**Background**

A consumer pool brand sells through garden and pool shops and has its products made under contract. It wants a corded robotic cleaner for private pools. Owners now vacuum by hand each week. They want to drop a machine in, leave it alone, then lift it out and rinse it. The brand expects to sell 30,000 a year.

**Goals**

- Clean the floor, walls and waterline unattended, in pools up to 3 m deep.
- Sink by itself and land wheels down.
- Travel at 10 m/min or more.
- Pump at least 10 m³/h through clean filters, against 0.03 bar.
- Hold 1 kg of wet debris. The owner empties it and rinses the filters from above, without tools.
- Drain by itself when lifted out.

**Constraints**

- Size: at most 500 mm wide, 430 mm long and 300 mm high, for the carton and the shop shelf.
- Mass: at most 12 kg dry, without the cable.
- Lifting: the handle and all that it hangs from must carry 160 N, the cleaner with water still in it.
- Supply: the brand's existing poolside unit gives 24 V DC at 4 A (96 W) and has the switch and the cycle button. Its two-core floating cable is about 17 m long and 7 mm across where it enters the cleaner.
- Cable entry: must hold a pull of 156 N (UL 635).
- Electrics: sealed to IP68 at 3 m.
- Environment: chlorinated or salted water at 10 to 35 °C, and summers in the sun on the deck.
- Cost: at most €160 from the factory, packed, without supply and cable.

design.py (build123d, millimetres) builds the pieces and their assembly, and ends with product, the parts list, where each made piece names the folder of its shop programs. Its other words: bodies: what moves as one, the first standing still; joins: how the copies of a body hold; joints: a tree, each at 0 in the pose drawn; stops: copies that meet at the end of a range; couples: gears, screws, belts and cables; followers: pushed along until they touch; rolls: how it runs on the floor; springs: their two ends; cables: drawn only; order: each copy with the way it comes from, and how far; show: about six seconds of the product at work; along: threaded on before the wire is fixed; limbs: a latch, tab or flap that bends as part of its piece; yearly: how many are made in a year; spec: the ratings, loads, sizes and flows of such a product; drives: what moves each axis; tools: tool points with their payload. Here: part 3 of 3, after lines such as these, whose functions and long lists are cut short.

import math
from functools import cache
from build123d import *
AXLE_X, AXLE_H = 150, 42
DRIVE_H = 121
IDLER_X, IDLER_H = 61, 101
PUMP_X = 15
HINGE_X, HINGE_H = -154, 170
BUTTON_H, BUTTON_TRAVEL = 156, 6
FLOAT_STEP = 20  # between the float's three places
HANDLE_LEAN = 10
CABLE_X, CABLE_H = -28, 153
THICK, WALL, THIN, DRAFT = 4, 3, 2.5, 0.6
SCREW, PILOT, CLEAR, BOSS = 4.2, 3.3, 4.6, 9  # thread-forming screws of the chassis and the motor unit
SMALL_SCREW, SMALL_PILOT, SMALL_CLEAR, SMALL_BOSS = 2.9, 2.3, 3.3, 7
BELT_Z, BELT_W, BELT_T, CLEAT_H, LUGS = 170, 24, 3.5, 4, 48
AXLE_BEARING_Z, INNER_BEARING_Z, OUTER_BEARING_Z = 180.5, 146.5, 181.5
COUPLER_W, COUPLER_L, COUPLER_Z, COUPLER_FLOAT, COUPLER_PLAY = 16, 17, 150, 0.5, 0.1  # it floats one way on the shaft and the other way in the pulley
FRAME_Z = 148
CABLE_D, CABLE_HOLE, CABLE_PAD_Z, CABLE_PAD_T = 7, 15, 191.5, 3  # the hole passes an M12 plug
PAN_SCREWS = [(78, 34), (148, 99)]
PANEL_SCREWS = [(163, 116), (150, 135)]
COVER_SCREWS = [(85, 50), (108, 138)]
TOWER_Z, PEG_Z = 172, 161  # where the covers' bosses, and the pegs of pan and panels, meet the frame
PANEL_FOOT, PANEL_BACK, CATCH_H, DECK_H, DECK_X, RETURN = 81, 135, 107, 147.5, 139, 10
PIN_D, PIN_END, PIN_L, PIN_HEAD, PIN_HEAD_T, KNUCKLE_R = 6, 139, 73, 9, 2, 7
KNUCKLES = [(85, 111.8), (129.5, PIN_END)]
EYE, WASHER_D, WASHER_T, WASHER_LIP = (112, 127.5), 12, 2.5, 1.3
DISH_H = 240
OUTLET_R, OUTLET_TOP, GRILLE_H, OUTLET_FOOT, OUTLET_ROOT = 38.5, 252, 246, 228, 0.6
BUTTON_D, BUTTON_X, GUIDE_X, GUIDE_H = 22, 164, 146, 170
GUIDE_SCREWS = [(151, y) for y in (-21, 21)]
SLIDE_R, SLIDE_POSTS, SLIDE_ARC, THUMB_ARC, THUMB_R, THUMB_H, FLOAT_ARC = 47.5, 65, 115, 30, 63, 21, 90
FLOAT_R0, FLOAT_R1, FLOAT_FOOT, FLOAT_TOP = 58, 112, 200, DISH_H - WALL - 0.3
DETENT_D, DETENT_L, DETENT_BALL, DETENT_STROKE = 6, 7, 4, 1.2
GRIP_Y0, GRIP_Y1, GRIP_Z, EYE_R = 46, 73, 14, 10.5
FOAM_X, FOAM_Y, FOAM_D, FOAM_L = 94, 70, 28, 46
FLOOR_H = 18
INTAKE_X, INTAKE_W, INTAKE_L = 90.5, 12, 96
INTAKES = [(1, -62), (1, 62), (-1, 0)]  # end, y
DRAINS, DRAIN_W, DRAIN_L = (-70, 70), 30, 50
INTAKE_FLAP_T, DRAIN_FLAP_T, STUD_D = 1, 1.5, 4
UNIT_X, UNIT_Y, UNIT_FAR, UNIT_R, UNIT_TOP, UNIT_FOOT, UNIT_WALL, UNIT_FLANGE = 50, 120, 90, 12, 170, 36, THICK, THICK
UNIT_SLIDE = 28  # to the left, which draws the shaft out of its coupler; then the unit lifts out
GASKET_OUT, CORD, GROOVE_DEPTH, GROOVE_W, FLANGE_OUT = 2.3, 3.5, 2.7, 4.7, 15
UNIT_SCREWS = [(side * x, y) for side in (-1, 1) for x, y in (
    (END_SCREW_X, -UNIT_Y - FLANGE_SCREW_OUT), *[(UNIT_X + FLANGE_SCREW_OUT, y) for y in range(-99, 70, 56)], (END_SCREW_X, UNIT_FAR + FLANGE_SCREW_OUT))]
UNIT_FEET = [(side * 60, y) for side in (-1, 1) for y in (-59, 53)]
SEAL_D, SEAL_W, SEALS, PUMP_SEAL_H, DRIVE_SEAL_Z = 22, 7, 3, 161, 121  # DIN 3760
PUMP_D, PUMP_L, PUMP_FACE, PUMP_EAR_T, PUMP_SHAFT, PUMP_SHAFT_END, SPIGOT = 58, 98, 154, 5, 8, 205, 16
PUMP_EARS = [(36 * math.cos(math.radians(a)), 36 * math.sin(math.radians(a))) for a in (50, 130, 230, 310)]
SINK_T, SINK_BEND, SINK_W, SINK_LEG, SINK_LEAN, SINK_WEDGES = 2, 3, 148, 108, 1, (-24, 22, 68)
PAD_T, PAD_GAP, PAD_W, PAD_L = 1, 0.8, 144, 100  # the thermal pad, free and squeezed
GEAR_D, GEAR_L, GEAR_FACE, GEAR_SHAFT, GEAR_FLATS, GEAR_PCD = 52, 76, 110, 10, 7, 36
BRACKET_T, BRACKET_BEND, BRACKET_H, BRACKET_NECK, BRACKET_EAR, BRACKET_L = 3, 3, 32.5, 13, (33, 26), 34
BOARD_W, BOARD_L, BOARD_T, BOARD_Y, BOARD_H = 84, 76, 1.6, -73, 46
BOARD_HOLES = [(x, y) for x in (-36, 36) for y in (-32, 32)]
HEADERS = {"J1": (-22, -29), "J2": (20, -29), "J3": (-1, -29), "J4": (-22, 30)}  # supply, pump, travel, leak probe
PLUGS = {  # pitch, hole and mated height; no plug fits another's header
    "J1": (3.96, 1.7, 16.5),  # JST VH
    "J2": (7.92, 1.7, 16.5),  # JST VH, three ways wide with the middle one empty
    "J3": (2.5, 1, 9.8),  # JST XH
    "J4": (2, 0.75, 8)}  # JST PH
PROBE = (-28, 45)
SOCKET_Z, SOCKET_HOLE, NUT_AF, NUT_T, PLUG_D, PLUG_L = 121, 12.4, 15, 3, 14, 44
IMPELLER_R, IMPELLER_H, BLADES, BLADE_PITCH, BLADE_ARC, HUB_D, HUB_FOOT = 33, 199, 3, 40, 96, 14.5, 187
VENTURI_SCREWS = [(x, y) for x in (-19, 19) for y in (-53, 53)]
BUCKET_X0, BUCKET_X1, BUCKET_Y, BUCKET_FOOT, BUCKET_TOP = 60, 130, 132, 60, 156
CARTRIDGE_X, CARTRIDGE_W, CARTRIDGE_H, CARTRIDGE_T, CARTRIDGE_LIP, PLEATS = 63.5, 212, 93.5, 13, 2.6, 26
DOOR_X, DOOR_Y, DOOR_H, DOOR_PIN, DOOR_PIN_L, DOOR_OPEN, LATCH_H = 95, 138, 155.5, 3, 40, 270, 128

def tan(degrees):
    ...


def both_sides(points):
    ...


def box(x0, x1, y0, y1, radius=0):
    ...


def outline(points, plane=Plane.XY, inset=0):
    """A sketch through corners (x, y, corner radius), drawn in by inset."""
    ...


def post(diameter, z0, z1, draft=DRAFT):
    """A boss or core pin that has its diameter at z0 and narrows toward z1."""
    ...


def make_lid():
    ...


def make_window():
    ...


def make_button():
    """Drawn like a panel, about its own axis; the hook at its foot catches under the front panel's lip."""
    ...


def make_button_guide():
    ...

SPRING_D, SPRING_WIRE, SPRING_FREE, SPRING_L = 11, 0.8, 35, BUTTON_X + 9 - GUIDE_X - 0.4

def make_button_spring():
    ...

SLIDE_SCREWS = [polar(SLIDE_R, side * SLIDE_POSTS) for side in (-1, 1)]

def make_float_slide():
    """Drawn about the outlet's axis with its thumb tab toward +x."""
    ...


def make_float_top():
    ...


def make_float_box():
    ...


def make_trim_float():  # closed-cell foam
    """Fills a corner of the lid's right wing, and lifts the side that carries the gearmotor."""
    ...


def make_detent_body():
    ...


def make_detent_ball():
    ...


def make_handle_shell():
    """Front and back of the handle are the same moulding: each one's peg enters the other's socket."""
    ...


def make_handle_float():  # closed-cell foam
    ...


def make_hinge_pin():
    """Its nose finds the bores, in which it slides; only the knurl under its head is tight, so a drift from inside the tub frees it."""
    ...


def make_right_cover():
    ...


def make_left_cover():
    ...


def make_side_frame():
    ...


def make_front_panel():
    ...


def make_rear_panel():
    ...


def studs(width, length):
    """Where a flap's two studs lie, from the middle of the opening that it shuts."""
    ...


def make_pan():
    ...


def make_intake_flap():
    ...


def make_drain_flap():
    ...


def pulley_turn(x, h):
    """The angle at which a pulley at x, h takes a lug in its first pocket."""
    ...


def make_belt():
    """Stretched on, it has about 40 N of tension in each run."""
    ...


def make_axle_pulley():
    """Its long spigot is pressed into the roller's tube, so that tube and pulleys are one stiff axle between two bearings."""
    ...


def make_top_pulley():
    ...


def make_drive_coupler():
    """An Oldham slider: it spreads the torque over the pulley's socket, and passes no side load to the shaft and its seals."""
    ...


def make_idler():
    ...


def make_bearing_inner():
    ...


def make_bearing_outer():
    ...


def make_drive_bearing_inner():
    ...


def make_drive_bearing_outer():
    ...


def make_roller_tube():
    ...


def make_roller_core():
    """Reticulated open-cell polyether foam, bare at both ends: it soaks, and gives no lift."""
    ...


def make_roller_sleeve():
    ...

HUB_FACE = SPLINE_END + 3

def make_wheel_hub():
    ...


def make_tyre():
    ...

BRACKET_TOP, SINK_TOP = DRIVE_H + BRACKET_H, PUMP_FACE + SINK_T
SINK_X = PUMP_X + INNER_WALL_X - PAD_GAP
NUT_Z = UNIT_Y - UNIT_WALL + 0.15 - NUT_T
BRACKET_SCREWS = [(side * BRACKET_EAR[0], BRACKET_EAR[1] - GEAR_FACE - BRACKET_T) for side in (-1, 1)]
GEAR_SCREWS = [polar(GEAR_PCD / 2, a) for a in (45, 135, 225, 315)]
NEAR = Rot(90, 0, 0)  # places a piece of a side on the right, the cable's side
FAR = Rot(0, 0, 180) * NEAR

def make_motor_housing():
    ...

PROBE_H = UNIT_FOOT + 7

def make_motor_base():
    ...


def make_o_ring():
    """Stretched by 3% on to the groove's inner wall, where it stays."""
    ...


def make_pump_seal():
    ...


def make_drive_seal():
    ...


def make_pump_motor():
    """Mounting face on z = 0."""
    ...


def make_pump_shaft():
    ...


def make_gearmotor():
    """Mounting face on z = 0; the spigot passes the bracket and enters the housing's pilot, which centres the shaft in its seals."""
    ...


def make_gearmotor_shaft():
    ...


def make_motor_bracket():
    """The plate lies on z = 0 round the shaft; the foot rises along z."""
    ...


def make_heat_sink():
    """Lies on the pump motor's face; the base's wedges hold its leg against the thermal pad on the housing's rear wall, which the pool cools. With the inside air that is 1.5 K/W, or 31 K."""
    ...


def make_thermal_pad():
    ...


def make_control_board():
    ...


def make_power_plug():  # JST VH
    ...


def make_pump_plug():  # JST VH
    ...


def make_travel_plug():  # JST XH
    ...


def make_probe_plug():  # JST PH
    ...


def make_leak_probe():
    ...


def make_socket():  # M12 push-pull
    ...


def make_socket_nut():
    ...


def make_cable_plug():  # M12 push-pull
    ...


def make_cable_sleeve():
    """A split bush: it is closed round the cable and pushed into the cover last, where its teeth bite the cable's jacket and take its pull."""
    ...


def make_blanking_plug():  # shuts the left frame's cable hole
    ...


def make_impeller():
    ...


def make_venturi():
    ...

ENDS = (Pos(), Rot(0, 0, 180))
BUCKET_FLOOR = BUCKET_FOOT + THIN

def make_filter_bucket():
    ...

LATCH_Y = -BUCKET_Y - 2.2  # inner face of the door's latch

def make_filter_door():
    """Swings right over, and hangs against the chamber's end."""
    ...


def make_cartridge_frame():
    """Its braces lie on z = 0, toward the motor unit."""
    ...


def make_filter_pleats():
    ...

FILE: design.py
# ---- Standard parts

def pan_head(d, length, head, height, point):
    with BuildPart() as screw:
        revolve(outline([(0, -length), (point, -length), (d / 2, d - 2 * point - length), (d / 2, 0), (head / 2, 0), (head / 2, height * 0.5), (head * 0.33, height), (0, height)], Plane.XZ), Axis.Z)
        with BuildSketch(Plane.XY.offset(height)):
            Rectangle(d, d / 5)
            Rectangle(d / 5, d)
        extrude(amount=-height * 0.55, mode=Mode.SUBTRACT)
    return screw.part


def make_screw():  # ISO 7049, 4.2 x 16
    return pan_head(SCREW, 16, 8, 3.49, 0.4)


def make_long_screw():  # ISO 7049, 4.2 x 19
    return pan_head(SCREW, 19, 8, 3.49, 0.4)


def make_short_screw():  # ISO 7049, 4.2 x 13
    return pan_head(SCREW, 13, 8, 3.49, 0.4)


def make_small_screw():  # ISO 7049, 2.9 x 9.5
    return pan_head(SMALL_SCREW, 9.5, 5.5, 2.41, 0.3)


def make_machine_screw():  # ISO 7045, M4 x 8
    return pan_head(4, 8, 8, 3.1, 1.55)


def make_friction_washer():
    with BuildPart() as washer:
        revolve(outline(box(3.2, WASHER_D / 2, 0, WASHER_T), Plane.XZ), Axis.Z)
    return washer.part


def make_door_pin():  # ISO 2338, 3 x 40
    with BuildPart() as pin:
        add(post(DOOR_PIN, 0, DOOR_PIN_L, 0))
        chamfer(pin.edges().filter_by(GeomType.CIRCLE), 0.3)
    return pin.part


# ---- Places

SIDES = (NEAR, FAR)
FRONT = Location(Plane.YZ)
REAR = Rot(0, 0, 180) * FRONT
DOWNWARD = Rot(180, 0, 0)
PUMP = Pos(PUMP_X, 0)
FLOAT_PLACE = PUMP * Rot(0, 0, 180 - FLOAT_STEP)
HANDLE = Pos(HINGE_X, 0, HINGE_H) * Rot(0, -HANDLE_LEAN, 0) * FRONT
GEAR = NEAR * Pos(0, DRIVE_H, GEAR_FACE)
BOARD = Pos(0, BOARD_Y, BOARD_H)
SOCKET = NEAR * Pos(CABLE_X, CABLE_H, SOCKET_Z)
SINK = Pos(PUMP_X, 0, SINK_TOP) * DOWNWARD
AXLE_ENDS = [side * Pos(x, AXLE_H) * Rot(0, 0, pulley_turn(x, AXLE_H)) for side, x in ((NEAR, AXLE_X), (FAR, -AXLE_X), (NEAR, -AXLE_X), (FAR, AXLE_X))]  # front right, front left, rear right, rear left
TOP_TURN = Rot(0, 0, pulley_turn(0, DRIVE_H))
BEARINGS = [*[end * Pos(0, 0, AXLE_BEARING_Z) for end in AXLE_ENDS], *[side * Pos(0, DRIVE_H, OUTER_BEARING_Z) for side in SIDES]]
CARTRIDGES = [end * Pos(CARTRIDGE_X, 0, BUCKET_FLOOR - CARTRIDGE_T * tan(DRAFT)) * Rot(0, -DRAFT, 0) * FRONT for end in ENDS]  # they lean on the chambers' walls
INTAKE_FLAPS = [Rot(0, 0, 90 - 90 * end) * Pos(INTAKE_X, end * y, BUCKET_FLOOR) for end, y in INTAKES]
DRAIN_FLAPS = [Pos(0, y, FLOOR_H - THICK) * DOWNWARD for y in DRAINS]

if __name__ == "__main__":
    frame, belt, axle_pulley, top_pulley, idler = make_side_frame(), make_belt(), make_axle_pulley(), make_top_pulley(), make_idler()
    tube, core, sleeve, hub, tyre = make_roller_tube(), make_roller_core(), make_roller_sleeve(), make_wheel_hub(), make_tyre()
    inner_ring, outer_ring, pump_seal, drive_seal = make_bearing_inner(), make_bearing_outer(), make_pump_seal(), make_drive_seal()
    drive_inner_ring, drive_outer_ring = make_drive_bearing_inner(), make_drive_bearing_outer()
    screw, long_screw, short_screw, small_screw, machine_screw = make_screw(), make_long_screw(), make_short_screw(), make_small_screw(), make_machine_screw()
    shell, foam, pin, washer = make_handle_shell(), make_handle_float(), make_hinge_pin(), make_friction_washer()
    door, door_pin, cartridge, pleats, intake_flap, drain_flap = make_filter_door(), make_door_pin(), make_cartridge_frame(), make_filter_pleats(), make_intake_flap(), make_drain_flap()
    assembly = Compound(children=[
        make_pan(),  # Pan-1
        *[side * frame for side in SIDES],  # Side frame
        NEAR * make_right_cover(),  # Right cover-1
        FAR * make_left_cover(),  # Left cover-1
        FRONT * make_front_panel(),  # Front panel-1
        REAR * make_rear_panel(),  # Rear panel-1
        *[place * drain_flap for place in DRAIN_FLAPS],  # Drain flap
        *[side * Pos(x, h, PEG_Z + WALL) * screw for side in SIDES for x, h in both_sides(PAN_SCREWS)],  # Pan screw
        *[side * Pos(x, h, PEG_Z + WALL) * screw for side in SIDES for x, h in both_sides(PANEL_SCREWS)],  # Panel screw
        *[side * Pos(x, h, TOWER_Z - WALL) * DOWNWARD * screw for side in SIDES for x, h in both_sides(COVER_SCREWS)],  # Cover screw
        *[side * Pos(0, 0, BELT_Z) * belt for side in SIDES],  # Belt
        *[side * Pos(0, DRIVE_H, BELT_Z) * TOP_TURN * top_pulley for side in SIDES],  # Top pulley
        *[side * Pos(x, IDLER_H) * idler for side in SIDES for x in (IDLER_X, -IDLER_X)],  # Idler
        *[end * axle_pulley for end in AXLE_ENDS],  # Axle pulley
        *[place * inner_ring for place in BEARINGS],  # Bearing inner ring
        *[place * outer_ring for place in BEARINGS],  # Bearing outer ring
        *[side * Pos(0, DRIVE_H, INNER_BEARING_Z) * drive_inner_ring for side in SIDES],  # Drive bearing inner ring
        *[side * Pos(0, DRIVE_H, INNER_BEARING_Z) * drive_outer_ring for side in SIDES],  # Drive bearing outer ring
        NEAR * Pos(0, DRIVE_H, COUPLER_Z) * TOP_TURN * make_drive_coupler(),  # Drive coupler-1
        *[end * tube for end in AXLE_ENDS[::2]],  # Roller tube
        *[end * core for end in AXLE_ENDS[::2]],  # Roller core
        *[end * sleeve for end in AXLE_ENDS[::2]],  # Roller sleeve
        *[end * hub for end in AXLE_ENDS],  # Wheel hub
        *[end * tyre for end in AXLE_ENDS],  # Tyre
        *[end * Pos(0, 0, HUB_FACE) * screw for end in AXLE_ENDS],  # Wheel screw
        make_motor_housing(),  # Motor housing-1
        make_motor_base(),  # Motor base-1
        Pos(0, 0, UNIT_FOOT - GROOVE_DEPTH / 2) * make_o_ring(),  # O-ring-1

        *[Pos(x, y, UNIT_FOOT + UNIT_FLANGE) * screw for x, y in UNIT_SCREWS],  # Housing screw
        *[Pos(x, y, UNIT_FOOT + UNIT_FLANGE) * long_screw for x, y in UNIT_FEET],  # Unit screw
        *[Pos(PUMP_X, 0, PUMP_SEAL_H + k * SEAL_W) * pump_seal for k in range(SEALS)],  # Pump seal
        *[NEAR * Pos(0, DRIVE_H, DRIVE_SEAL_Z + k * SEAL_W) * drive_seal for k in range(SEALS)],  # Drive seal
        SINK * make_heat_sink(),  # Heat sink-1
        SINK * Pos(-SINK_X, 0) * Rot(0, -SINK_LEAN, 0) * Pos(0, 0, SINK_LEG - PAD_L - 2) * make_thermal_pad(),  # Thermal pad-1
        Pos(PUMP_X, 0, PUMP_FACE) * make_pump_motor(),  # Pump motor-1
        Pos(PUMP_X, 0, PUMP_FACE) * make_pump_shaft(),  # Pump shaft-1
        *[Pos(PUMP_X + x, y, PUMP_FACE - PUMP_EAR_T) * DOWNWARD * screw for x, y in PUMP_EARS],  # Pump screw
        GEAR * make_gearmotor(),  # Gearmotor-1
        GEAR * TOP_TURN * make_gearmotor_shaft(),  # Gearmotor shaft-1
        GEAR * Pos(0, 0, BRACKET_T) * Rot(0, 180, 0) * make_motor_bracket(),  # Motor bracket-1
        *[GEAR * Pos(x, y, BRACKET_T) * machine_screw for x, y in GEAR_SCREWS],  # Gearmotor screw
        *[Pos(x, y, BRACKET_TOP - BRACKET_T) * DOWNWARD * short_screw for x, y in BRACKET_SCREWS],  # Bracket screw
        BOARD * make_control_board(),  # Control board-1
        *[BOARD * Pos(x, y, BOARD_T) * small_screw for x, y in BOARD_HOLES],  # Board screw
        BOARD * Pos(*HEADERS["J1"], BOARD_T) * make_power_plug(),  # Power plug-1
        BOARD * Pos(*HEADERS["J2"], BOARD_T) * make_pump_plug(),  # Pump plug-1
        BOARD * Pos(*HEADERS["J3"], BOARD_T) * make_travel_plug(),  # Travel plug-1
        BOARD * Pos(*HEADERS["J4"], BOARD_T) * make_probe_plug(),  # Probe plug-1
        Pos(*PROBE, PROBE_H) * make_leak_probe(),  # Leak probe-1
        Pos(*PROBE, PROBE_H + 3) * small_screw,  # Probe screw-1
        SOCKET * make_socket(),  # Socket-1
        NEAR * Pos(CABLE_X, CABLE_H, NUT_Z) * make_socket_nut(),  # Socket nut-1
        SOCKET * make_cable_plug(),  # Cable plug-1
        NEAR * Pos(CABLE_X, CABLE_H, CABLE_PAD_Z) * make_cable_sleeve(),  # Cable sleeve-1
        FAR * Pos(CABLE_X, CABLE_H, FRAME_Z + THICK) * make_blanking_plug(),  # Blanking plug-1
        PUMP * make_impeller(),  # Impeller-1
        Pos(PUMP_X, 0, PUMP_SHAFT_END + WALL) * machine_screw,  # Impeller screw-1
        PUMP * make_venturi(),  # Venturi-1
        *[Pos(PUMP_X + x, y, UNIT_TOP + WALL) * short_screw for x, y in VENTURI_SCREWS],  # Venturi screw
        make_filter_bucket(),  # Filter bucket-1
        *[place * intake_flap for place in INTAKE_FLAPS],  # Intake flap
        *[place * cartridge for place in CARTRIDGES],  # Cartridge frame
        *[place * Pos(0, CARTRIDGE_H / 2, THIN) * pleats for place in CARTRIDGES],  # Filter pleats
        *[end * door for end in ENDS],  # Filter door
        *[end * Pos(DOOR_X - DOOR_PIN_L / 2, DOOR_Y, DOOR_H) * FRONT * door_pin for end in ENDS],  # Door pin
        make_lid(),  # Lid-1
        make_window(),  # Window-1
        make_trim_float(),  # Trim float-1
        Pos(0, 0, BUTTON_H) * FRONT * make_button(),  # Button-1
        make_button_guide(),  # Button guide-1
        Pos(GUIDE_X + 0.2, 0, BUTTON_H) * FRONT * make_button_spring(),  # Button spring-1
        *[Pos(x, y, GUIDE_H - THIN) * DOWNWARD * small_screw for x, y in GUIDE_SCREWS],  # Guide screw
        FLOAT_PLACE * make_float_slide(),  # Float slide-1
        FLOAT_PLACE * make_float_top(),  # Float top-1
        FLOAT_PLACE * make_float_box(),  # Float box-1
        FLOAT_PLACE * Pos(SLIDE_R, 0, FLOAT_TOP) * make_detent_body(),  # Detent body-1
        FLOAT_PLACE * Pos(SLIDE_R, 0, FLOAT_TOP) * make_detent_ball(),  # Detent ball-1
        *[FLOAT_PLACE * Pos(x, y, FLOAT_TOP - THIN) * DOWNWARD * small_screw for x, y in SLIDE_SCREWS],  # Float screw
        *[HANDLE * Rot(0, a, 0) * shell for a in (0, 180)],  # Handle shell
        *[HANDLE * Pos(x, FOAM_Y) * Rot(0, 90, 0) * foam for x in (-FOAM_X, FOAM_X)],  # Handle float
        *[side * Pos(HINGE_X * way, HINGE_H, PIN_END) * pin for side, way in zip(SIDES, (1, -1))],  # Hinge pin
        *[side * Pos(HINGE_X * way, HINGE_H, (EYE[1] + KNUCKLES[1][0] - WASHER_T) / 2) * washer for side, way in zip(SIDES, (1, -1))],  # Friction washer
    ])


def copies(name, *numbers):
    return [f"{name}-{n}" for n in numbers]


def every(name, count):
    return copies(name, *range(1, count + 1))


def made(folder, material, finish, **more):
    return {"folder": folder, "material": material, "finish": finish, **more}


def bought(name, material, finish, grams, **more):
    return {"bought": name, "material": material, "finish": finish, "grams": grams, **more}


def thread(male, d, pitch, z0, z1, x=0, y=0):
    return {"male": male, "d": d, "pitch": pitch, "from": [x, y, z0], "to": [x, y, z1]}


def put(names, *way, travel=40, **more):
    return {"put": [names] if isinstance(names, str) else names, **({"from": way, "travel": travel} if way else {}), **more}


def hinge(name, on, at, axis, **more):
    return {"name": name, "type": "hinge", "on": on, "moves": name, "at": at, "axis": axis, **more}


def slide(name, on, at, axis, travel, **more):
    return {"name": name, "type": "slide", "on": on, "moves": name, "at": at, "axis": axis, "range": travel, **more}


def stop(joint, at, *between):
    return {"joint": joint, "at": at, "between": between}


def belted(follower, driver, wheel, pulley, belt, **more):
    return {"follows": follower, "drive": driver, "between": [wheel, pulley], "belt": belt, **more}


def group(name, *steps):
    return {"group": name, "steps": list(steps)}


def spot(place, *point):
    return list((place * Pos(*point)).position)


def axle(k):
    ends = (2 * k - 1, 2 * k)
    return [f"Roller {part}-{k}" for part in ("tube", "core", "sleeve")] + [f"{part}-{n}" for part in ("Axle pulley", "Bearing inner ring", "Wheel hub", "Tyre", "Wheel screw") for n in ends]


def bearing(k, kind="Bearing"):
    return [f"{kind} inner ring-{k}", f"{kind} outer ring-{k}"]


def flap_limb(name, k, place, width, length, thickness, lift):
    root = studs(width, length)[0][0] + 2.8
    return {"name": f"{name.lower()} {k}", "of": f"{name}-{k}", "box": [[root, -length, -1], [width, length, 4]],
            "at": spot(place, root, 0, thickness / 2), "axis": spot(Rot(*place.orientation), *RIGHT), "range": [0, lift]}


def cable(d, finish, *points):
    return {"d": d, "finish": finish, "through": [["chassis", list(p[:3]), list(p[3])] for p in points]}


def lead_pair(name, d, *runs):
    """The red and the black lead that rise from a plug of the board."""
    pitch, hole, height = PLUGS[name]
    return [cable(d, finish, (*spot(BOARD, HEADERS[name][0] + side * pitch / 2, HEADERS[name][1], BOARD_T + height), UP), *run)
            for side, finish, run in zip((-1, 1), ("red plastic", "black plastic"), runs)]


def screws(use, side, count):
    return copies(f"{use} screw", *range(side * count + 1, (side + 1) * count + 1))


BLUE, WHITE, BLACK, DARK, GREY, CREAM = "#1457c8 plastic", "#f2f2f6 plastic", "#18191c plastic", "#33363b plastic", "#b4b5b4 plastic", "#e4e0d4 plastic"
STAINLESS = "stainless steel"
BEARING = "acetal ball bearing 15 x 28 x 7 with stainless balls"
DRIVE_BEARING = "acetal ball bearing 25 x 37 x 7 with stainless balls"
PUMP_MOTOR = "brushed DC motor 24 V 2.62 A 63 W, 2700 rpm, 0.15 N m, with thermal cut-out, hard-chromed stainless shaft"
GEARMOTOR = "brushed DC planetary gear motor 22 V 0.63 A 14 W, 60:1, 55 rpm, 1.3 N m, hard-chromed stainless shaft"
DETENT = "press-in ball plunger 6 x 7, stainless, 6 to 12 N"
PANEL_SOCKET = "sealed push-pull panel socket M12, 2 poles, 60 V 6 A, IP68, with seal and nut"
X, Y, UP, BACK, RIGHT, DOWN = (1, 0, 0), (0, 1, 0), (0, 0, 1), (-1, 0, 0), (0, -1, 0), (0, 0, -1)
OUTWARD, COVERS = (RIGHT, Y), ("Right cover-1", "Left cover-1")
HINGE = (HINGE_X, 0, HINGE_H)
LID_OPEN, HANDLE_BACK, HANDLE_AHEAD, BUCKET_LIFT, LATCH_BEND = 148, -112, 36, 330, 4.5
OPENED = {"handle": HANDLE_BACK, "button": BUTTON_TRAVEL, "lid": LID_OPEN}
IDLERS = [("right front idler", IDLER_X, "drive", 1), ("right rear idler", -IDLER_X, "drive", 1), ("left rear idler", -IDLER_X, "left pulley", 2), ("left front idler", IDLER_X, "left pulley", 2)]
BOARD_PLUGS = [f"{use} plug-1" for use in ("Power", "Pump", "Travel", "Probe")]
CHAMBERS = list(zip((1, 2), ("front", "rear"), ENDS))
JACKET = (-45, -275, 71, (-0.15, -0.8, -0.55))  # where the floating jacket begins; of the cable's 16.76 m only the first part is drawn

product = {
    "name": "Robotic pool cleaner",
    "yearly": 30000,
    "pieces": {
        "Pan": made("pan", "ABS", DARK),
        "Side frame": made("side_frame", "ABS", "#123a8c plastic"),
        "Right cover": made("right_cover", "ASA", BLUE),
        "Left cover": made("left_cover", "ASA", BLUE),
        "Front panel": made("front_panel", "ASA", BLUE),
        "Rear panel": made("rear_panel", "ASA", BLUE),
        "Lid": made("lid", "ASA", WHITE),
        "Window": made("window", "PC", "#131c3c plastic"),
        "Button": made("button", "acetal (POM)", BLACK),
        "Button guide": made("button_guide", "ABS", DARK),
        "Button spring": made("button_spring", "stainless steel 304", STAINLESS),
        "Float slide": made("float_slide", "ASA", BLACK),
        "Float top": made("float_top", "ABS", DARK),
        "Float box": made("float_box", "ABS", DARK),
        "Trim float": made("trim_float", "foam", "#55585c plastic"),
        "Handle shell": made("handle_shell", "ASA", BLACK),
        "Handle float": made("handle_float", "foam", "#55585c plastic"),
        "Hinge pin": made("hinge_pin", "stainless steel 316", STAINLESS),
        "Belt": made("belt", "TPU", CREAM),
        "Top pulley": made("top_pulley", "acetal (POM)", WHITE),
        "Drive coupler": made("drive_coupler", "sintered stainless steel", STAINLESS),
        "Idler": made("idler", "acetal (POM)", WHITE),
        "Axle pulley": made("axle_pulley", "acetal (POM)", "#d5d6d8 plastic"),
        "Roller tube": made("roller_tube", "PVC", "#9a9ca2 plastic"),
        "Roller core": made("roller_core", "foam", "#4a4b4a rubber"),
        "Roller sleeve": made("roller_sleeve", "rubber EPDM", "#a3a3ab rubber"),
        "Wheel hub": made("wheel_hub", "PP", GREY),
        "Tyre": made("tyre", "TPE", "#b9b9b6 rubber"),
        "Motor housing": made("motor_housing", "PP-GF30", "#4a4e58 plastic"),
        "Motor base": made("motor_base", "PP-GF30", DARK),
        "Motor bracket": made("motor_bracket", "galvanised steel DX51D", "zinc steel"),
        "Heat sink": made("heat_sink", "aluminium 1050-H14", "aluminium"),
        "Control board": made("control_board", "FR4", "green plastic"),
        "Impeller": made("impeller", "PP-GF30", "#c8ccd2 plastic"),
        "Venturi": made("venturi", "ABS", BLACK),
        "Filter bucket": made("filter_bucket", "ABS", DARK),
        "Filter door": made("filter_door", "ABS", DARK),
        "Cartridge frame": made("cartridge_frame", "ABS", WHITE),
        "Intake flap": made("intake_flap", "rubber EPDM", "#8c8f94 rubber"),
        "Drain flap": made("drain_flap", "rubber EPDM", "#8c8f94 rubber"),
        "Filter pleats": bought("pleated polyester filter medium, cut to size", "felt", "white felt", 15),
        "Bearing inner ring": bought(BEARING, "acetal", BLACK, 2),
        "Bearing outer ring": bought(BEARING, "acetal", BLACK, 4),
        "Drive bearing inner ring": bought(DRIVE_BEARING, "acetal", BLACK, 3),
        "Drive bearing outer ring": bought(DRIVE_BEARING, "acetal", BLACK, 5),
        "Thermal pad": bought("thermal gap pad 144 x 100 x 1, 2 W/mK, self-adhesive on one side", "silicone", "#8fa0b8 rubber", 36),
        "Pump motor": bought(PUMP_MOTOR, "steel", "blackened steel", 1280),
        "Pump shaft": bought(PUMP_MOTOR, "stainless steel 316", STAINLESS, 58, threads=[thread(False, 4, 0.7, PUMP_SHAFT_END - PUMP_FACE, PUMP_SHAFT_END - PUMP_FACE - 10)]),
        "Gearmotor": bought(GEARMOTOR, "steel", "zinc steel", 800, threads=[thread(False, 4, 0.7, 0, -9, x, y) for x, y in GEAR_SCREWS]),
        "Gearmotor shaft": bought(GEARMOTOR, "stainless steel 316", STAINLESS, 50),
        "Pump seal": bought("rotary shaft seal 8 x 22 x 7, type A, nbr, stainless spring, packed with waterproof grease", "rubber NBR", "black rubber", 5),
        "Drive seal": bought("rotary shaft seal 10 x 22 x 7, type A, nbr, stainless spring, packed with waterproof grease", "rubber NBR", "black rubber", 5),
        "O-ring": bought("O-ring 185 x 3.5, EPDM", "rubber EPDM", "black rubber", 7),
        "Socket": bought(PANEL_SOCKET, "PA66", BLACK, 8, threads=[thread(True, 12, 1, -13, 0)]),
        "Socket nut": bought("panel nut M12 x 1", "brass", "nickel", 2, threads=[thread(False, 12, 1, 0, NUT_T)]),
        "Cable plug": bought("overmoulded push-pull cable plug M12, 2 poles, 60 V 6 A, IP68", "TPU", BLACK, 14),
        "Cable sleeve": bought("split snap-in strain relief bush with toothed clamp and flexible tail, for a 15 mm hole and a 7 mm cable, 156 N pull (UL 635)", "PA66", BLACK, 3),
        "Blanking plug": bought("blind grommet for a 15 mm hole", "rubber EPDM", "black rubber", 1),
        "Power plug": bought("JST VH header with plug, 2 poles, 10 A", "PA66", WHITE, 2),  # header and plug are drawn as one; only the header is soldered
        "Pump plug": bought("JST VH header B2P3-VH with three-way plug, 2 poles at 7.92, 10 A", "PA66", WHITE, 2.5),
        "Travel plug": bought("JST XH header with plug, 2 poles, 3 A", "PA66", WHITE, 1),
        "Probe plug": bought("JST PH header with plug, 2 poles, 2 A", "PA66", WHITE, 0.5),
        "Leak probe": bought("water leak sensor with two stainless electrodes, 5 V", "ABS", WHITE, 3),
        "Detent body": bought(DETENT, "stainless steel 316", STAINLESS, 1),
        "Detent ball": bought(DETENT, "stainless steel 316", STAINLESS, 0.3),
        "Friction washer": bought("rubber washer 6.4 x 12 x 2.5, EPDM", "rubber EPDM", "black rubber", 0.25),
        "Door pin": {"bought": "ISO2338 3x40", "finish": STAINLESS, "material": "stainless steel 316"},
        **{f"{use} screw": {"bought": size, "finish": STAINLESS, "material": "stainless steel 316"} for size, uses in (
            ("TAPPING 4.2x19", ("Unit",)), ("TAPPING 4.2x16", ("Pan", "Panel", "Cover", "Wheel", "Housing", "Pump")), ("TAPPING 4.2x13", ("Bracket", "Venturi")),
            ("TAPPING 2.9x9.5", ("Board", "Probe", "Guide", "Float")), ("ISO7045 M4x8", ("Gearmotor", "Impeller"))) for use in uses},  # the M4 screws have a locking patch
    },
    "bodies": {
        "chassis": ["Pan-1"],
        "drive": ["Gearmotor shaft-1", "Drive coupler-1", "Top pulley-1", "Drive bearing inner ring-1", "Bearing inner ring-5"],
        "left pulley": ["Top pulley-2", "Drive bearing inner ring-2", "Bearing inner ring-6"],
        "front axle": axle(1),
        "rear axle": axle(2),
        **{name: [f"Idler-{k}"] for k, (name, *_) in enumerate(IDLERS, 1)},
        "impeller": ["Pump shaft-1", "Impeller-1", "Impeller screw-1"],
        "lid": ["Lid-1", "Window-1", "Trim float-1", "Button guide-1", "Button spring-1", *every("Guide screw", 2)],
        "button": ["Button-1"],
        "float": ["Float slide-1", "Float top-1", "Float box-1", "Detent body-1", *every("Float screw", 2)],
        "detent": ["Detent ball-1"],
        "handle": every("Handle shell", 2) + every("Handle float", 2) + every("Friction washer", 2),
        "bucket": ["Filter bucket-1", *every("Intake flap", 3), *every("Door pin", 2)],
        **{f"{end} door": [f"Filter door-{k}"] for k, end, place in CHAMBERS},
        **{f"{end} cartridge": [f"Cartridge frame-{k}", f"Filter pleats-{k}"] for k, end, place in CHAMBERS},
    },
    "joins": [
        *[[seal, "Motor housing-1", "press"] for seal in every("Pump seal", SEALS) + every("Drive seal", SEALS)],
        *[[f"Bearing outer ring-{k}", COVERS[k - 5] if k > 4 else f"Side frame-{2 - k % 2}", "press"] for k in range(1, 7)],
        *[[f"Bearing inner ring-{k}", f"Top pulley-{2 - k % 2}" if k > 4 else f"Axle pulley-{k}", "press"] for k in range(1, 7)],
        *[[f"Drive bearing {ring} ring-{k}", f"{seat}-{k}", "press"] for k in (1, 2) for ring, seat in (("outer", "Side frame"), ("inner", "Top pulley"))],
        *[[f"Axle pulley-{k}", f"Roller tube-{(k + 1) // 2}", "press"] for k in range(1, 5)],
        *[[f"Roller {outer}-{k}", f"Roller {inner}-{k}", "press"] for k in (1, 2) for outer, inner in (("core", "tube"), ("sleeve", "core"))],  # both are stretched on
        *[[f"Tyre-{k}", f"Wheel hub-{k}", "overmould"] for k in range(1, 5)],
        *[[pin, "Rear panel-1", "press"] for pin in every("Hinge pin", 2)],
        *[[pin, "Filter bucket-1", "press"] for pin in every("Door pin", 2)],
        *[[leaf, "Filter bucket-1", "snap"] for leaf in every("Intake flap", 3)],
        *[[leaf, "Pan-1", "snap"] for leaf in every("Drain flap", 2)],
        *[[f"Filter pleats-{k}", f"Cartridge frame-{k}", "glue"] for k in (1, 2)],
        *[[plug, "Control board-1", "solder"] for plug in BOARD_PLUGS],
        ["Blanking plug-1", "Side frame-2", "snap"],
        ["Cable plug-1", "Socket-1", "snap"],
        ["Cable sleeve-1", COVERS[0], "snap"],
        ["Thermal pad-1", "Heat sink-1", "glue"],
        ["Trim float-1", "Lid-1", "press"],
        ["Window-1", "Lid-1", "weld"],
        ["Float box-1", "Float top-1", "weld"],
        ["Detent body-1", "Float top-1", "press"],
        ["Handle shell-2", "Handle shell-1", "weld"],
    ],
    "joints": [
        hinge("drive", "chassis", (0, -BELT_Z, DRIVE_H), Y),
        hinge("left pulley", "chassis", (0, BELT_Z, DRIVE_H), Y),
        hinge("front axle", "chassis", (AXLE_X, -AXLE_BEARING_Z, AXLE_H), Y),
        hinge("rear axle", "chassis", (-AXLE_X, -AXLE_BEARING_Z, AXLE_H), Y),
        *[hinge(name, "chassis", (x, BELT_Z * (2 * side - 3), IDLER_H), Y) for name, x, driver, side in IDLERS],
        hinge("impeller", "chassis", (PUMP_X, 0, IMPELLER_H), UP),
        hinge("handle", "chassis", HINGE, Y, range=[HANDLE_BACK, HANDLE_AHEAD], holds_by=["Friction washer-1", "Rear panel-1"]),
        hinge("lid", "chassis", HINGE, RIGHT, range=[0, LID_OPEN], after={"handle": HANDLE_BACK, "button": BUTTON_TRAVEL}, holds_by="hand"),  # shut, the button's hook holds it; open, it lies on the handle
        slide("button", "lid", (BUTTON_X, 0, BUTTON_H), BACK, [0, BUTTON_TRAVEL]),
        hinge("float", "lid", (PUMP_X, 0, DISH_H), UP, range=[0, 2 * FLOAT_STEP], holds_by=["Detent ball-1", "Lid-1"]),
        slide("detent", "float", spot(FLOAT_PLACE, SLIDE_R, 0, FLOAT_TOP), DOWN, [0, DETENT_STROKE]),
        slide("bucket", "chassis", (0, 0, BUCKET_TOP), UP, [0, BUCKET_LIFT], after=OPENED, comes_out=True, holds_by="hand"),
        *[hinge(f"{end} door", "bucket", spot(place, DOOR_X, DOOR_Y, DOOR_H), spot(place, *BACK), range=[0, DOOR_OPEN], holds_by="hand",
                after={**OPENED, "bucket": BUCKET_LIFT, f"{end} latch": LATCH_BEND}) for k, end, place in CHAMBERS],
        *[slide(f"{end} cartridge", "bucket", spot(place, CARTRIDGE_X, 0, BUCKET_TOP), UP, [0, CARTRIDGE_H + 10], comes_out=True, holds_by="hand",
                after={**OPENED, "bucket": BUCKET_LIFT, f"{end} latch": LATCH_BEND, f"{end} door": DOOR_OPEN}) for k, end, place in CHAMBERS],
    ],
    "stops": [
        stop("lid", 0, "Lid-1", "Right cover-1"),
        stop("lid", LID_OPEN, "Lid-1", "Handle shell-1"),
        stop("handle", HANDLE_BACK, "Handle shell-2", "Rear panel-1"),
        stop("handle", HANDLE_AHEAD, "Handle shell-1", "Lid-1"),
        stop("button", 0, "Button-1", "Lid-1"),
        stop("button", BUTTON_TRAVEL, "Button-1", "Button guide-1"),
        *[stop("float", at, "Float slide-1", "Lid-1") for at in (0, 2 * FLOAT_STEP)],
        stop("bucket", 0, "Filter bucket-1", "Pan-1"),
        *[stop(f"{end} door", at, f"Filter door-{k}", "Filter bucket-1") for k, end, place in CHAMBERS for at in (0, DOOR_OPEN)],
        *[stop(f"{end} cartridge", 0, f"Cartridge frame-{k}", "Filter bucket-1") for k, end, place in CHAMBERS],
    ],
    "couples": [
        belted("front axle", "drive", "Axle pulley-1", "Top pulley-1", "Belt-1"),
        belted("rear axle", "drive", "Axle pulley-3", "Top pulley-1", "Belt-1"),
        belted("left pulley", "front axle", "Top pulley-2", "Axle pulley-2", "Belt-2"),
        belted("rear axle", "left pulley", "Axle pulley-4", "Top pulley-2", "Belt-2"),
        *[belted(name, driver, f"Idler-{k}", f"Top pulley-{side}", f"Belt-{side}", crossed=True) for k, (name, x, driver, side) in enumerate(IDLERS, 1)],
    ],
    "followers": [{"joint": "detent", "between": ["Detent ball-1", "Lid-1"], "toward": -1}],
    "limbs": [
        *[flap_limb("Intake flap", k, place, INTAKE_W, INTAKE_L, INTAKE_FLAP_T, 60) for k, place in enumerate(INTAKE_FLAPS, 1)],
        *[flap_limb("Drain flap", k, place, DRAIN_W, DRAIN_L, DRAIN_FLAP_T, 20) for k, place in enumerate(DRAIN_FLAPS, 1)],
        *[{"name": f"{end} latch", "of": f"Filter door-{k}", "box": [[DOOR_X - 16, LATCH_Y - 6, LATCH_H - 6], [DOOR_X + 16, LATCH_Y + 1, BUCKET_TOP - 1]],
           "at": spot(place, DOOR_X, LATCH_Y - 1, BUCKET_TOP), "axis": spot(place, *BACK), "range": [0, LATCH_BEND]} for k, end, place in CHAMBERS],
    ],
    "springs": [{"copy": "Button spring-1", "from": ["lid", [GUIDE_X + 0.2, 0, BUTTON_H]], "to": ["button", [GUIDE_X + 0.2 + SPRING_L, 0, BUTTON_H]]}],
    "rolls": {"along": X, "wheels": [["front axle", "Tyre-1"], ["rear axle", "Tyre-3"]], "driven_by": "front axle"},
    "drives": [
        {"joint": "drive", "by": ["Gearmotor-1", "Gearmotor shaft-1"], "rated": 1.3, "peak": 4, "speed": 55 * 6},
        {"joint": "impeller", "by": ["Pump motor-1", "Pump shaft-1"], "rated": 0.15, "peak": 0.22, "speed": 2700 * 6},  # its peak is what the board's limit of 3.85 A gives
    ],
    "tools": [{"on": "Filter bucket-1", "at": [DOOR_X, 0, BUCKET_FLOOR], "payload_kg": 1}],
    # 24 V, 4 A: from the poolside supply, whose switch stops everything, by the floating cable, plug and socket to J1 and fuse F1.
    # 5 V, 30 mA: from regulator U1 to controller U2, comparator U4 and the leak probe. 3.3 V, 1 mA: from regulator U6 to tilt sensor U5.
    # Pump motor, 2.62 A: transistor Q1 with freewheel diode and shunt, by the leads from J2.
    # Gearmotor, 0.63 A, limited to 2 A: H-bridge U3 with shunt, by the leads from J3.
    # U4 adds both shunts, and chops Q1 for 36 microseconds when they pass 3.85 A together: at a start or a jam the pump gives way, and the supply stays under 4 A.
    # Tilt sensor U5, on the board, tells floor from wall and a turn-over by three inputs of U2.
    # Leak probe: an input of U2, by the leads from J4. The motors have neither brake nor encoder.
    # The leads come fast on motors and socket; their loops let the housing stand beside the base while they are plugged in.
    "cables": [
        cable(CABLE_D, "black rubber", (*spot(SOCKET, 0, 0, PLUG_L), RIGHT), (CABLE_X, -199, CABLE_H, RIGHT)),
        cable(9, "black rubber", (CABLE_X, -199, CABLE_H, RIGHT), (CABLE_X, -219, 143, (0, -0.66, -0.75))),  # in the sleeve's flexible tail
        cable(CABLE_D, "#8e8f92 rubber", (CABLE_X, -219, 143, (0, -0.66, -0.75)), (-31, -250, 103, (-0.15, -0.6, -0.78)), JACKET),
        cable(12, "#a9aaad rubber", JACKET, (-45, -366, 33, (0, -0.94, -0.33)), (-45, -457, 7, (0.05, -1, -0.05)), (-26, -573, 6, (0.35, -0.94, 0)), (11, -630, 6, (0.7, -0.7, 0)), (70, -680, 6, (0.8, -0.6, 0))),
        *lead_pair("J1", 2, *[[(-30 + side, -80, 86, Y), (-36 + side, -52, 104, UP), (-36 + side, -78, 122, RIGHT), (-34 + side, -98, 137, UP), (*spot(SOCKET, side, 0, -13), RIGHT)] for side in (-2, 2)]),
        *lead_pair("J2", 2, *[[(16 + side, -84, 78, (-0.5, 0.85, 0)), (-20 + side, -20, 80, (0, 1, 0.2)), (-20 + side, 48, 104, Y), (-19 + side, 72, 80, DOWN), (-18 - side, 40, 50, (0, -1, -0.2)),
                                                 (-9, y, 41, X), (PUMP_X - 14, y, PUMP_FACE - PUMP_L - 4.5, UP)] for side, y in ((-2, 8), (2, -8))]),
        *lead_pair("J3", 1.6, *[[(14, -96 + side, 87, (1, 0.3, 0.1)), (36 + side, -76, 118, (0, 0.3, 1)), (36 + side, -58, 136, Y), (36 + side, -44, 108, DOWN), (20, -42 + side, 76, BACK),
                                                   (*spot(GEAR, 3 * side, -2 - GEAR_D / 2, 6 - GEAR_L), UP)] for side in (-2, 2)]),
        *lead_pair("J4", 1.2, *[[(PROBE[0] + side, -24, 72, Y), (PROBE[0] + side, PROBE[1] - 5, 66, (0, 0.95, -0.3)), (PROBE[0] + side, PROBE[1] + 11, PROBE_H + 3, DOWN)] for side in (-2.5, 2.5)]),
    ],
    "order": [
        group("gearmotor", put(["Gearmotor-1", "Gearmotor shaft-1"]), put("Motor bracket-1", *RIGHT, travel=100), put(every("Gearmotor screw", 4), *RIGHT, travel=70)),
        group("board", put("Control board-1"), put(BOARD_PLUGS, *UP)),
        group("base", put("Motor base-1"), put("O-ring-1", *UP), put("Leak probe-1", *UP), put("Probe screw-1", *UP), put("@board", *UP), put(every("Board screw", 4), *UP)),
        group("heat sink", put("Heat sink-1"), put("Thermal pad-1", *BACK)),
        group("housing",  # built on its roof
              put("Motor housing-1"),
              put("Socket nut-1", *DOWN, travel=140),
              put("Socket-1", *RIGHT),
              put("@heat sink", *DOWN, travel=140),
              put("@gearmotor", path=[[0, 62, 0], [0, 0, -140]]),
              put(every("Bracket screw", 2), *DOWN, travel=140),
              put(["Pump motor-1", "Pump shaft-1"], *DOWN, travel=180),
              put(every("Pump screw", 4), *DOWN, travel=140),
              *[put(seal, *UP, travel=60) for seal in every("Pump seal", SEALS)],  # greased, and slid on over a sleeve once the shafts are in
              *[put(seal, *RIGHT, travel=60) for seal in every("Drive seal", SEALS)]),
        group("motor unit",  # the base lies groove up, with its O-ring in sight; the shut unit is tested in a pressure-decay bell
              put("@base"),
              put("@housing", *UP, travel=60),
              put(every("Housing screw", 12), *UP, travel=170),
              put("Impeller-1", *UP), put("Impeller screw-1", *UP),
              put("Venturi-1", *UP, travel=60), put(every("Venturi screw", 4), *UP, travel=70)),
        *[group(f"frame {k}", put(f"Side frame-{k}"), *[put(rings, *out, travel=60) for rings in (bearing(k), bearing(k + 2), bearing(k, "Drive bearing"))],
                put(copies("Axle pulley", k, k + 2), *OUTWARD[2 - k], travel=90)) for k, out in enumerate(OUTWARD, 1)],
        *[group(f"roller {k}", put(f"Roller tube-{k}"), put(f"Roller core-{k}", *Y, travel=270), put(f"Roller sleeve-{k}", *Y, travel=270)) for k in (1, 2)],
        *[group(f"cover {k}", put(cover), put(bearing(k + 4), *OUTWARD[2 - k], travel=60)) for k, cover in enumerate(COVERS, 1)],
        *[group(f"wheel {k}", put(f"Wheel hub-{k}"), put(f"Tyre-{k}", *OUTWARD[1 - k % 2])) for k in range(1, 5)],  # the tyre is moulded over the hub
        *[group(f"cartridge {k}", put(f"Cartridge frame-{k}"), put(f"Filter pleats-{k}", *spot(place, *X))) for k, end, place in CHAMBERS],
        group("bucket", put("Filter bucket-1"), put(every("Intake flap", 3), *UP, travel=130),
              *[step for k, end, place in CHAMBERS for step in (put(f"@cartridge {k}", *UP, travel=130), put(f"Filter door-{k}", *UP, travel=60), put(f"Door pin-{k}", *spot(place, *X), travel=60))]),
        group("float", put("Float top-1"), put(["Detent body-1", "Detent ball-1"], *UP), put("Float box-1", *DOWN)),
        group("latch", put("Button guide-1"), put("Button spring-1", *X), put("Button-1", *X)),
        group("lid", put("Lid-1"), put("Window-1", *DOWN, travel=140), put("Trim float-1", *DOWN, travel=110), put("Float slide-1", *UP), put("@float", *DOWN, travel=120), put(every("Float screw", 2), *DOWN, travel=120),
              put("@latch", path=[[-12, 0, 0], [0, 0, -60]]), put(every("Guide screw", 2), *DOWN, travel=70)),
        group("handle", put("Handle shell-2"), put(every("Handle float", 2), *spot(Rot(0, -HANDLE_LEAN, 0), *X)), put("Handle shell-1", *spot(Rot(0, -HANDLE_LEAN, 0), *X)),
              *[put(f"Friction washer-{k}", *out) for k, out in enumerate(OUTWARD, 1)]),
        put("Pan-1"),
        put(every("Drain flap", 2), *DOWN),
        put("@frame 1", *RIGHT, travel=90),
        put("Front panel-1", path=[[0, PEG_Z + 2 - FRAME_Z, 0], [70, 0, 0]]),
        put("Rear panel-1", path=[[0, PEG_Z + 2 - FRAME_Z, 0], [-70, 0, 0]]),
        put(screws("Pan", 0, 4) + screws("Panel", 0, 4), *RIGHT, travel=60),
        *[put(f"@roller {k}", *Y, travel=320) for k in (1, 2)],
        put("@frame 2", *Y, travel=90),
        put(screws("Pan", 1, 4) + screws("Panel", 1, 4), *Y, travel=60),
        put("Blanking plug-1", *Y),
        put("@motor unit", path=[[0, UNIT_SLIDE, 0], [0, 0, 220]]),
        put(every("Unit screw", 4), *UP, travel=220),
        put("Drive coupler-1", *RIGHT, travel=60),
        *[step for k, out in enumerate(OUTWARD, 1) for step in (
            put(f"Top pulley-{k}", *out, travel=70),
            put(f"Belt-{k}", in_place="wound"),  # an endless loop, slipped over the brackets while the idlers are off
            put(copies("Idler", 2 * k - 1, 2 * k), *out, travel=60),
            put(f"@cover {k}", *out, travel=70),
            put(screws("Cover", k - 1, 4), *OUTWARD[2 - k], travel=60),
            put(f"@wheel {k}", *out), put(f"@wheel {k + 2}", *out),
            put(copies("Wheel screw", k, k + 2), *out))],
        put("Cable plug-1", *RIGHT, travel=100),  # straight through cover and frame, until it clicks
        put("Cable sleeve-1", *RIGHT),
        put("@bucket", *UP, travel=220),
        put("@lid", turn={"at": [BUTTON_X + 8, 0, CATCH_H - WALL], "axis": Y, "angle": 5}, path=[[-4.5, 0, 0], [0, 0, 150]]),
        put("@handle", *BACK, travel=80),
        *[put(f"Hinge pin-{k}", *out, travel=150) for k, out in enumerate(OUTWARD, 1)],
    ],
    "show": [
        {"move": {"drive": 660, "impeller": 2160}, "seconds": 2, "steady": True},
        {"move": {"drive": 0, "impeller": 4320}, "seconds": 2, "steady": True},
        {"move": {"float": 2 * FLOAT_STEP, "handle": HANDLE_BACK}, "seconds": 0.6},
        {"move": {"button": BUTTON_TRAVEL}, "seconds": 0.2},
        {"move": {"lid": LID_OPEN}, "seconds": 0.8},
        {"move": {"bucket": 190}, "seconds": 0.8},
    ],
    # Flooded, with its open-cell roller cores soaked, it is 0.27 kg heavier than the water that it displaces, so it sinks, wheels down.
    # To lift those 2.7 N up a wall at a friction of 0.5 it must be pressed on with 5.4 N; jet and suction give 6 to 10 N.
    "spec": {
        "grams": 10450, "volts": 24, "watts": 96, "ip": 68,
        "loads": [{"on": "Handle shell-1", "newtons": 160, "way": UP, "at": spot(HANDLE, 0, GRIP_Y0, 5)}],  # lifted out with water in it
        "flows": [{"of": "water", "bar": 0.03, "in": [INTAKE_X, INTAKES[0][1], FLOOR_H - 2], "out": [PUMP_X + 12, 12, OUTLET_TOP - 3], "open": {"intake flap 1": 60}}],
    },
}
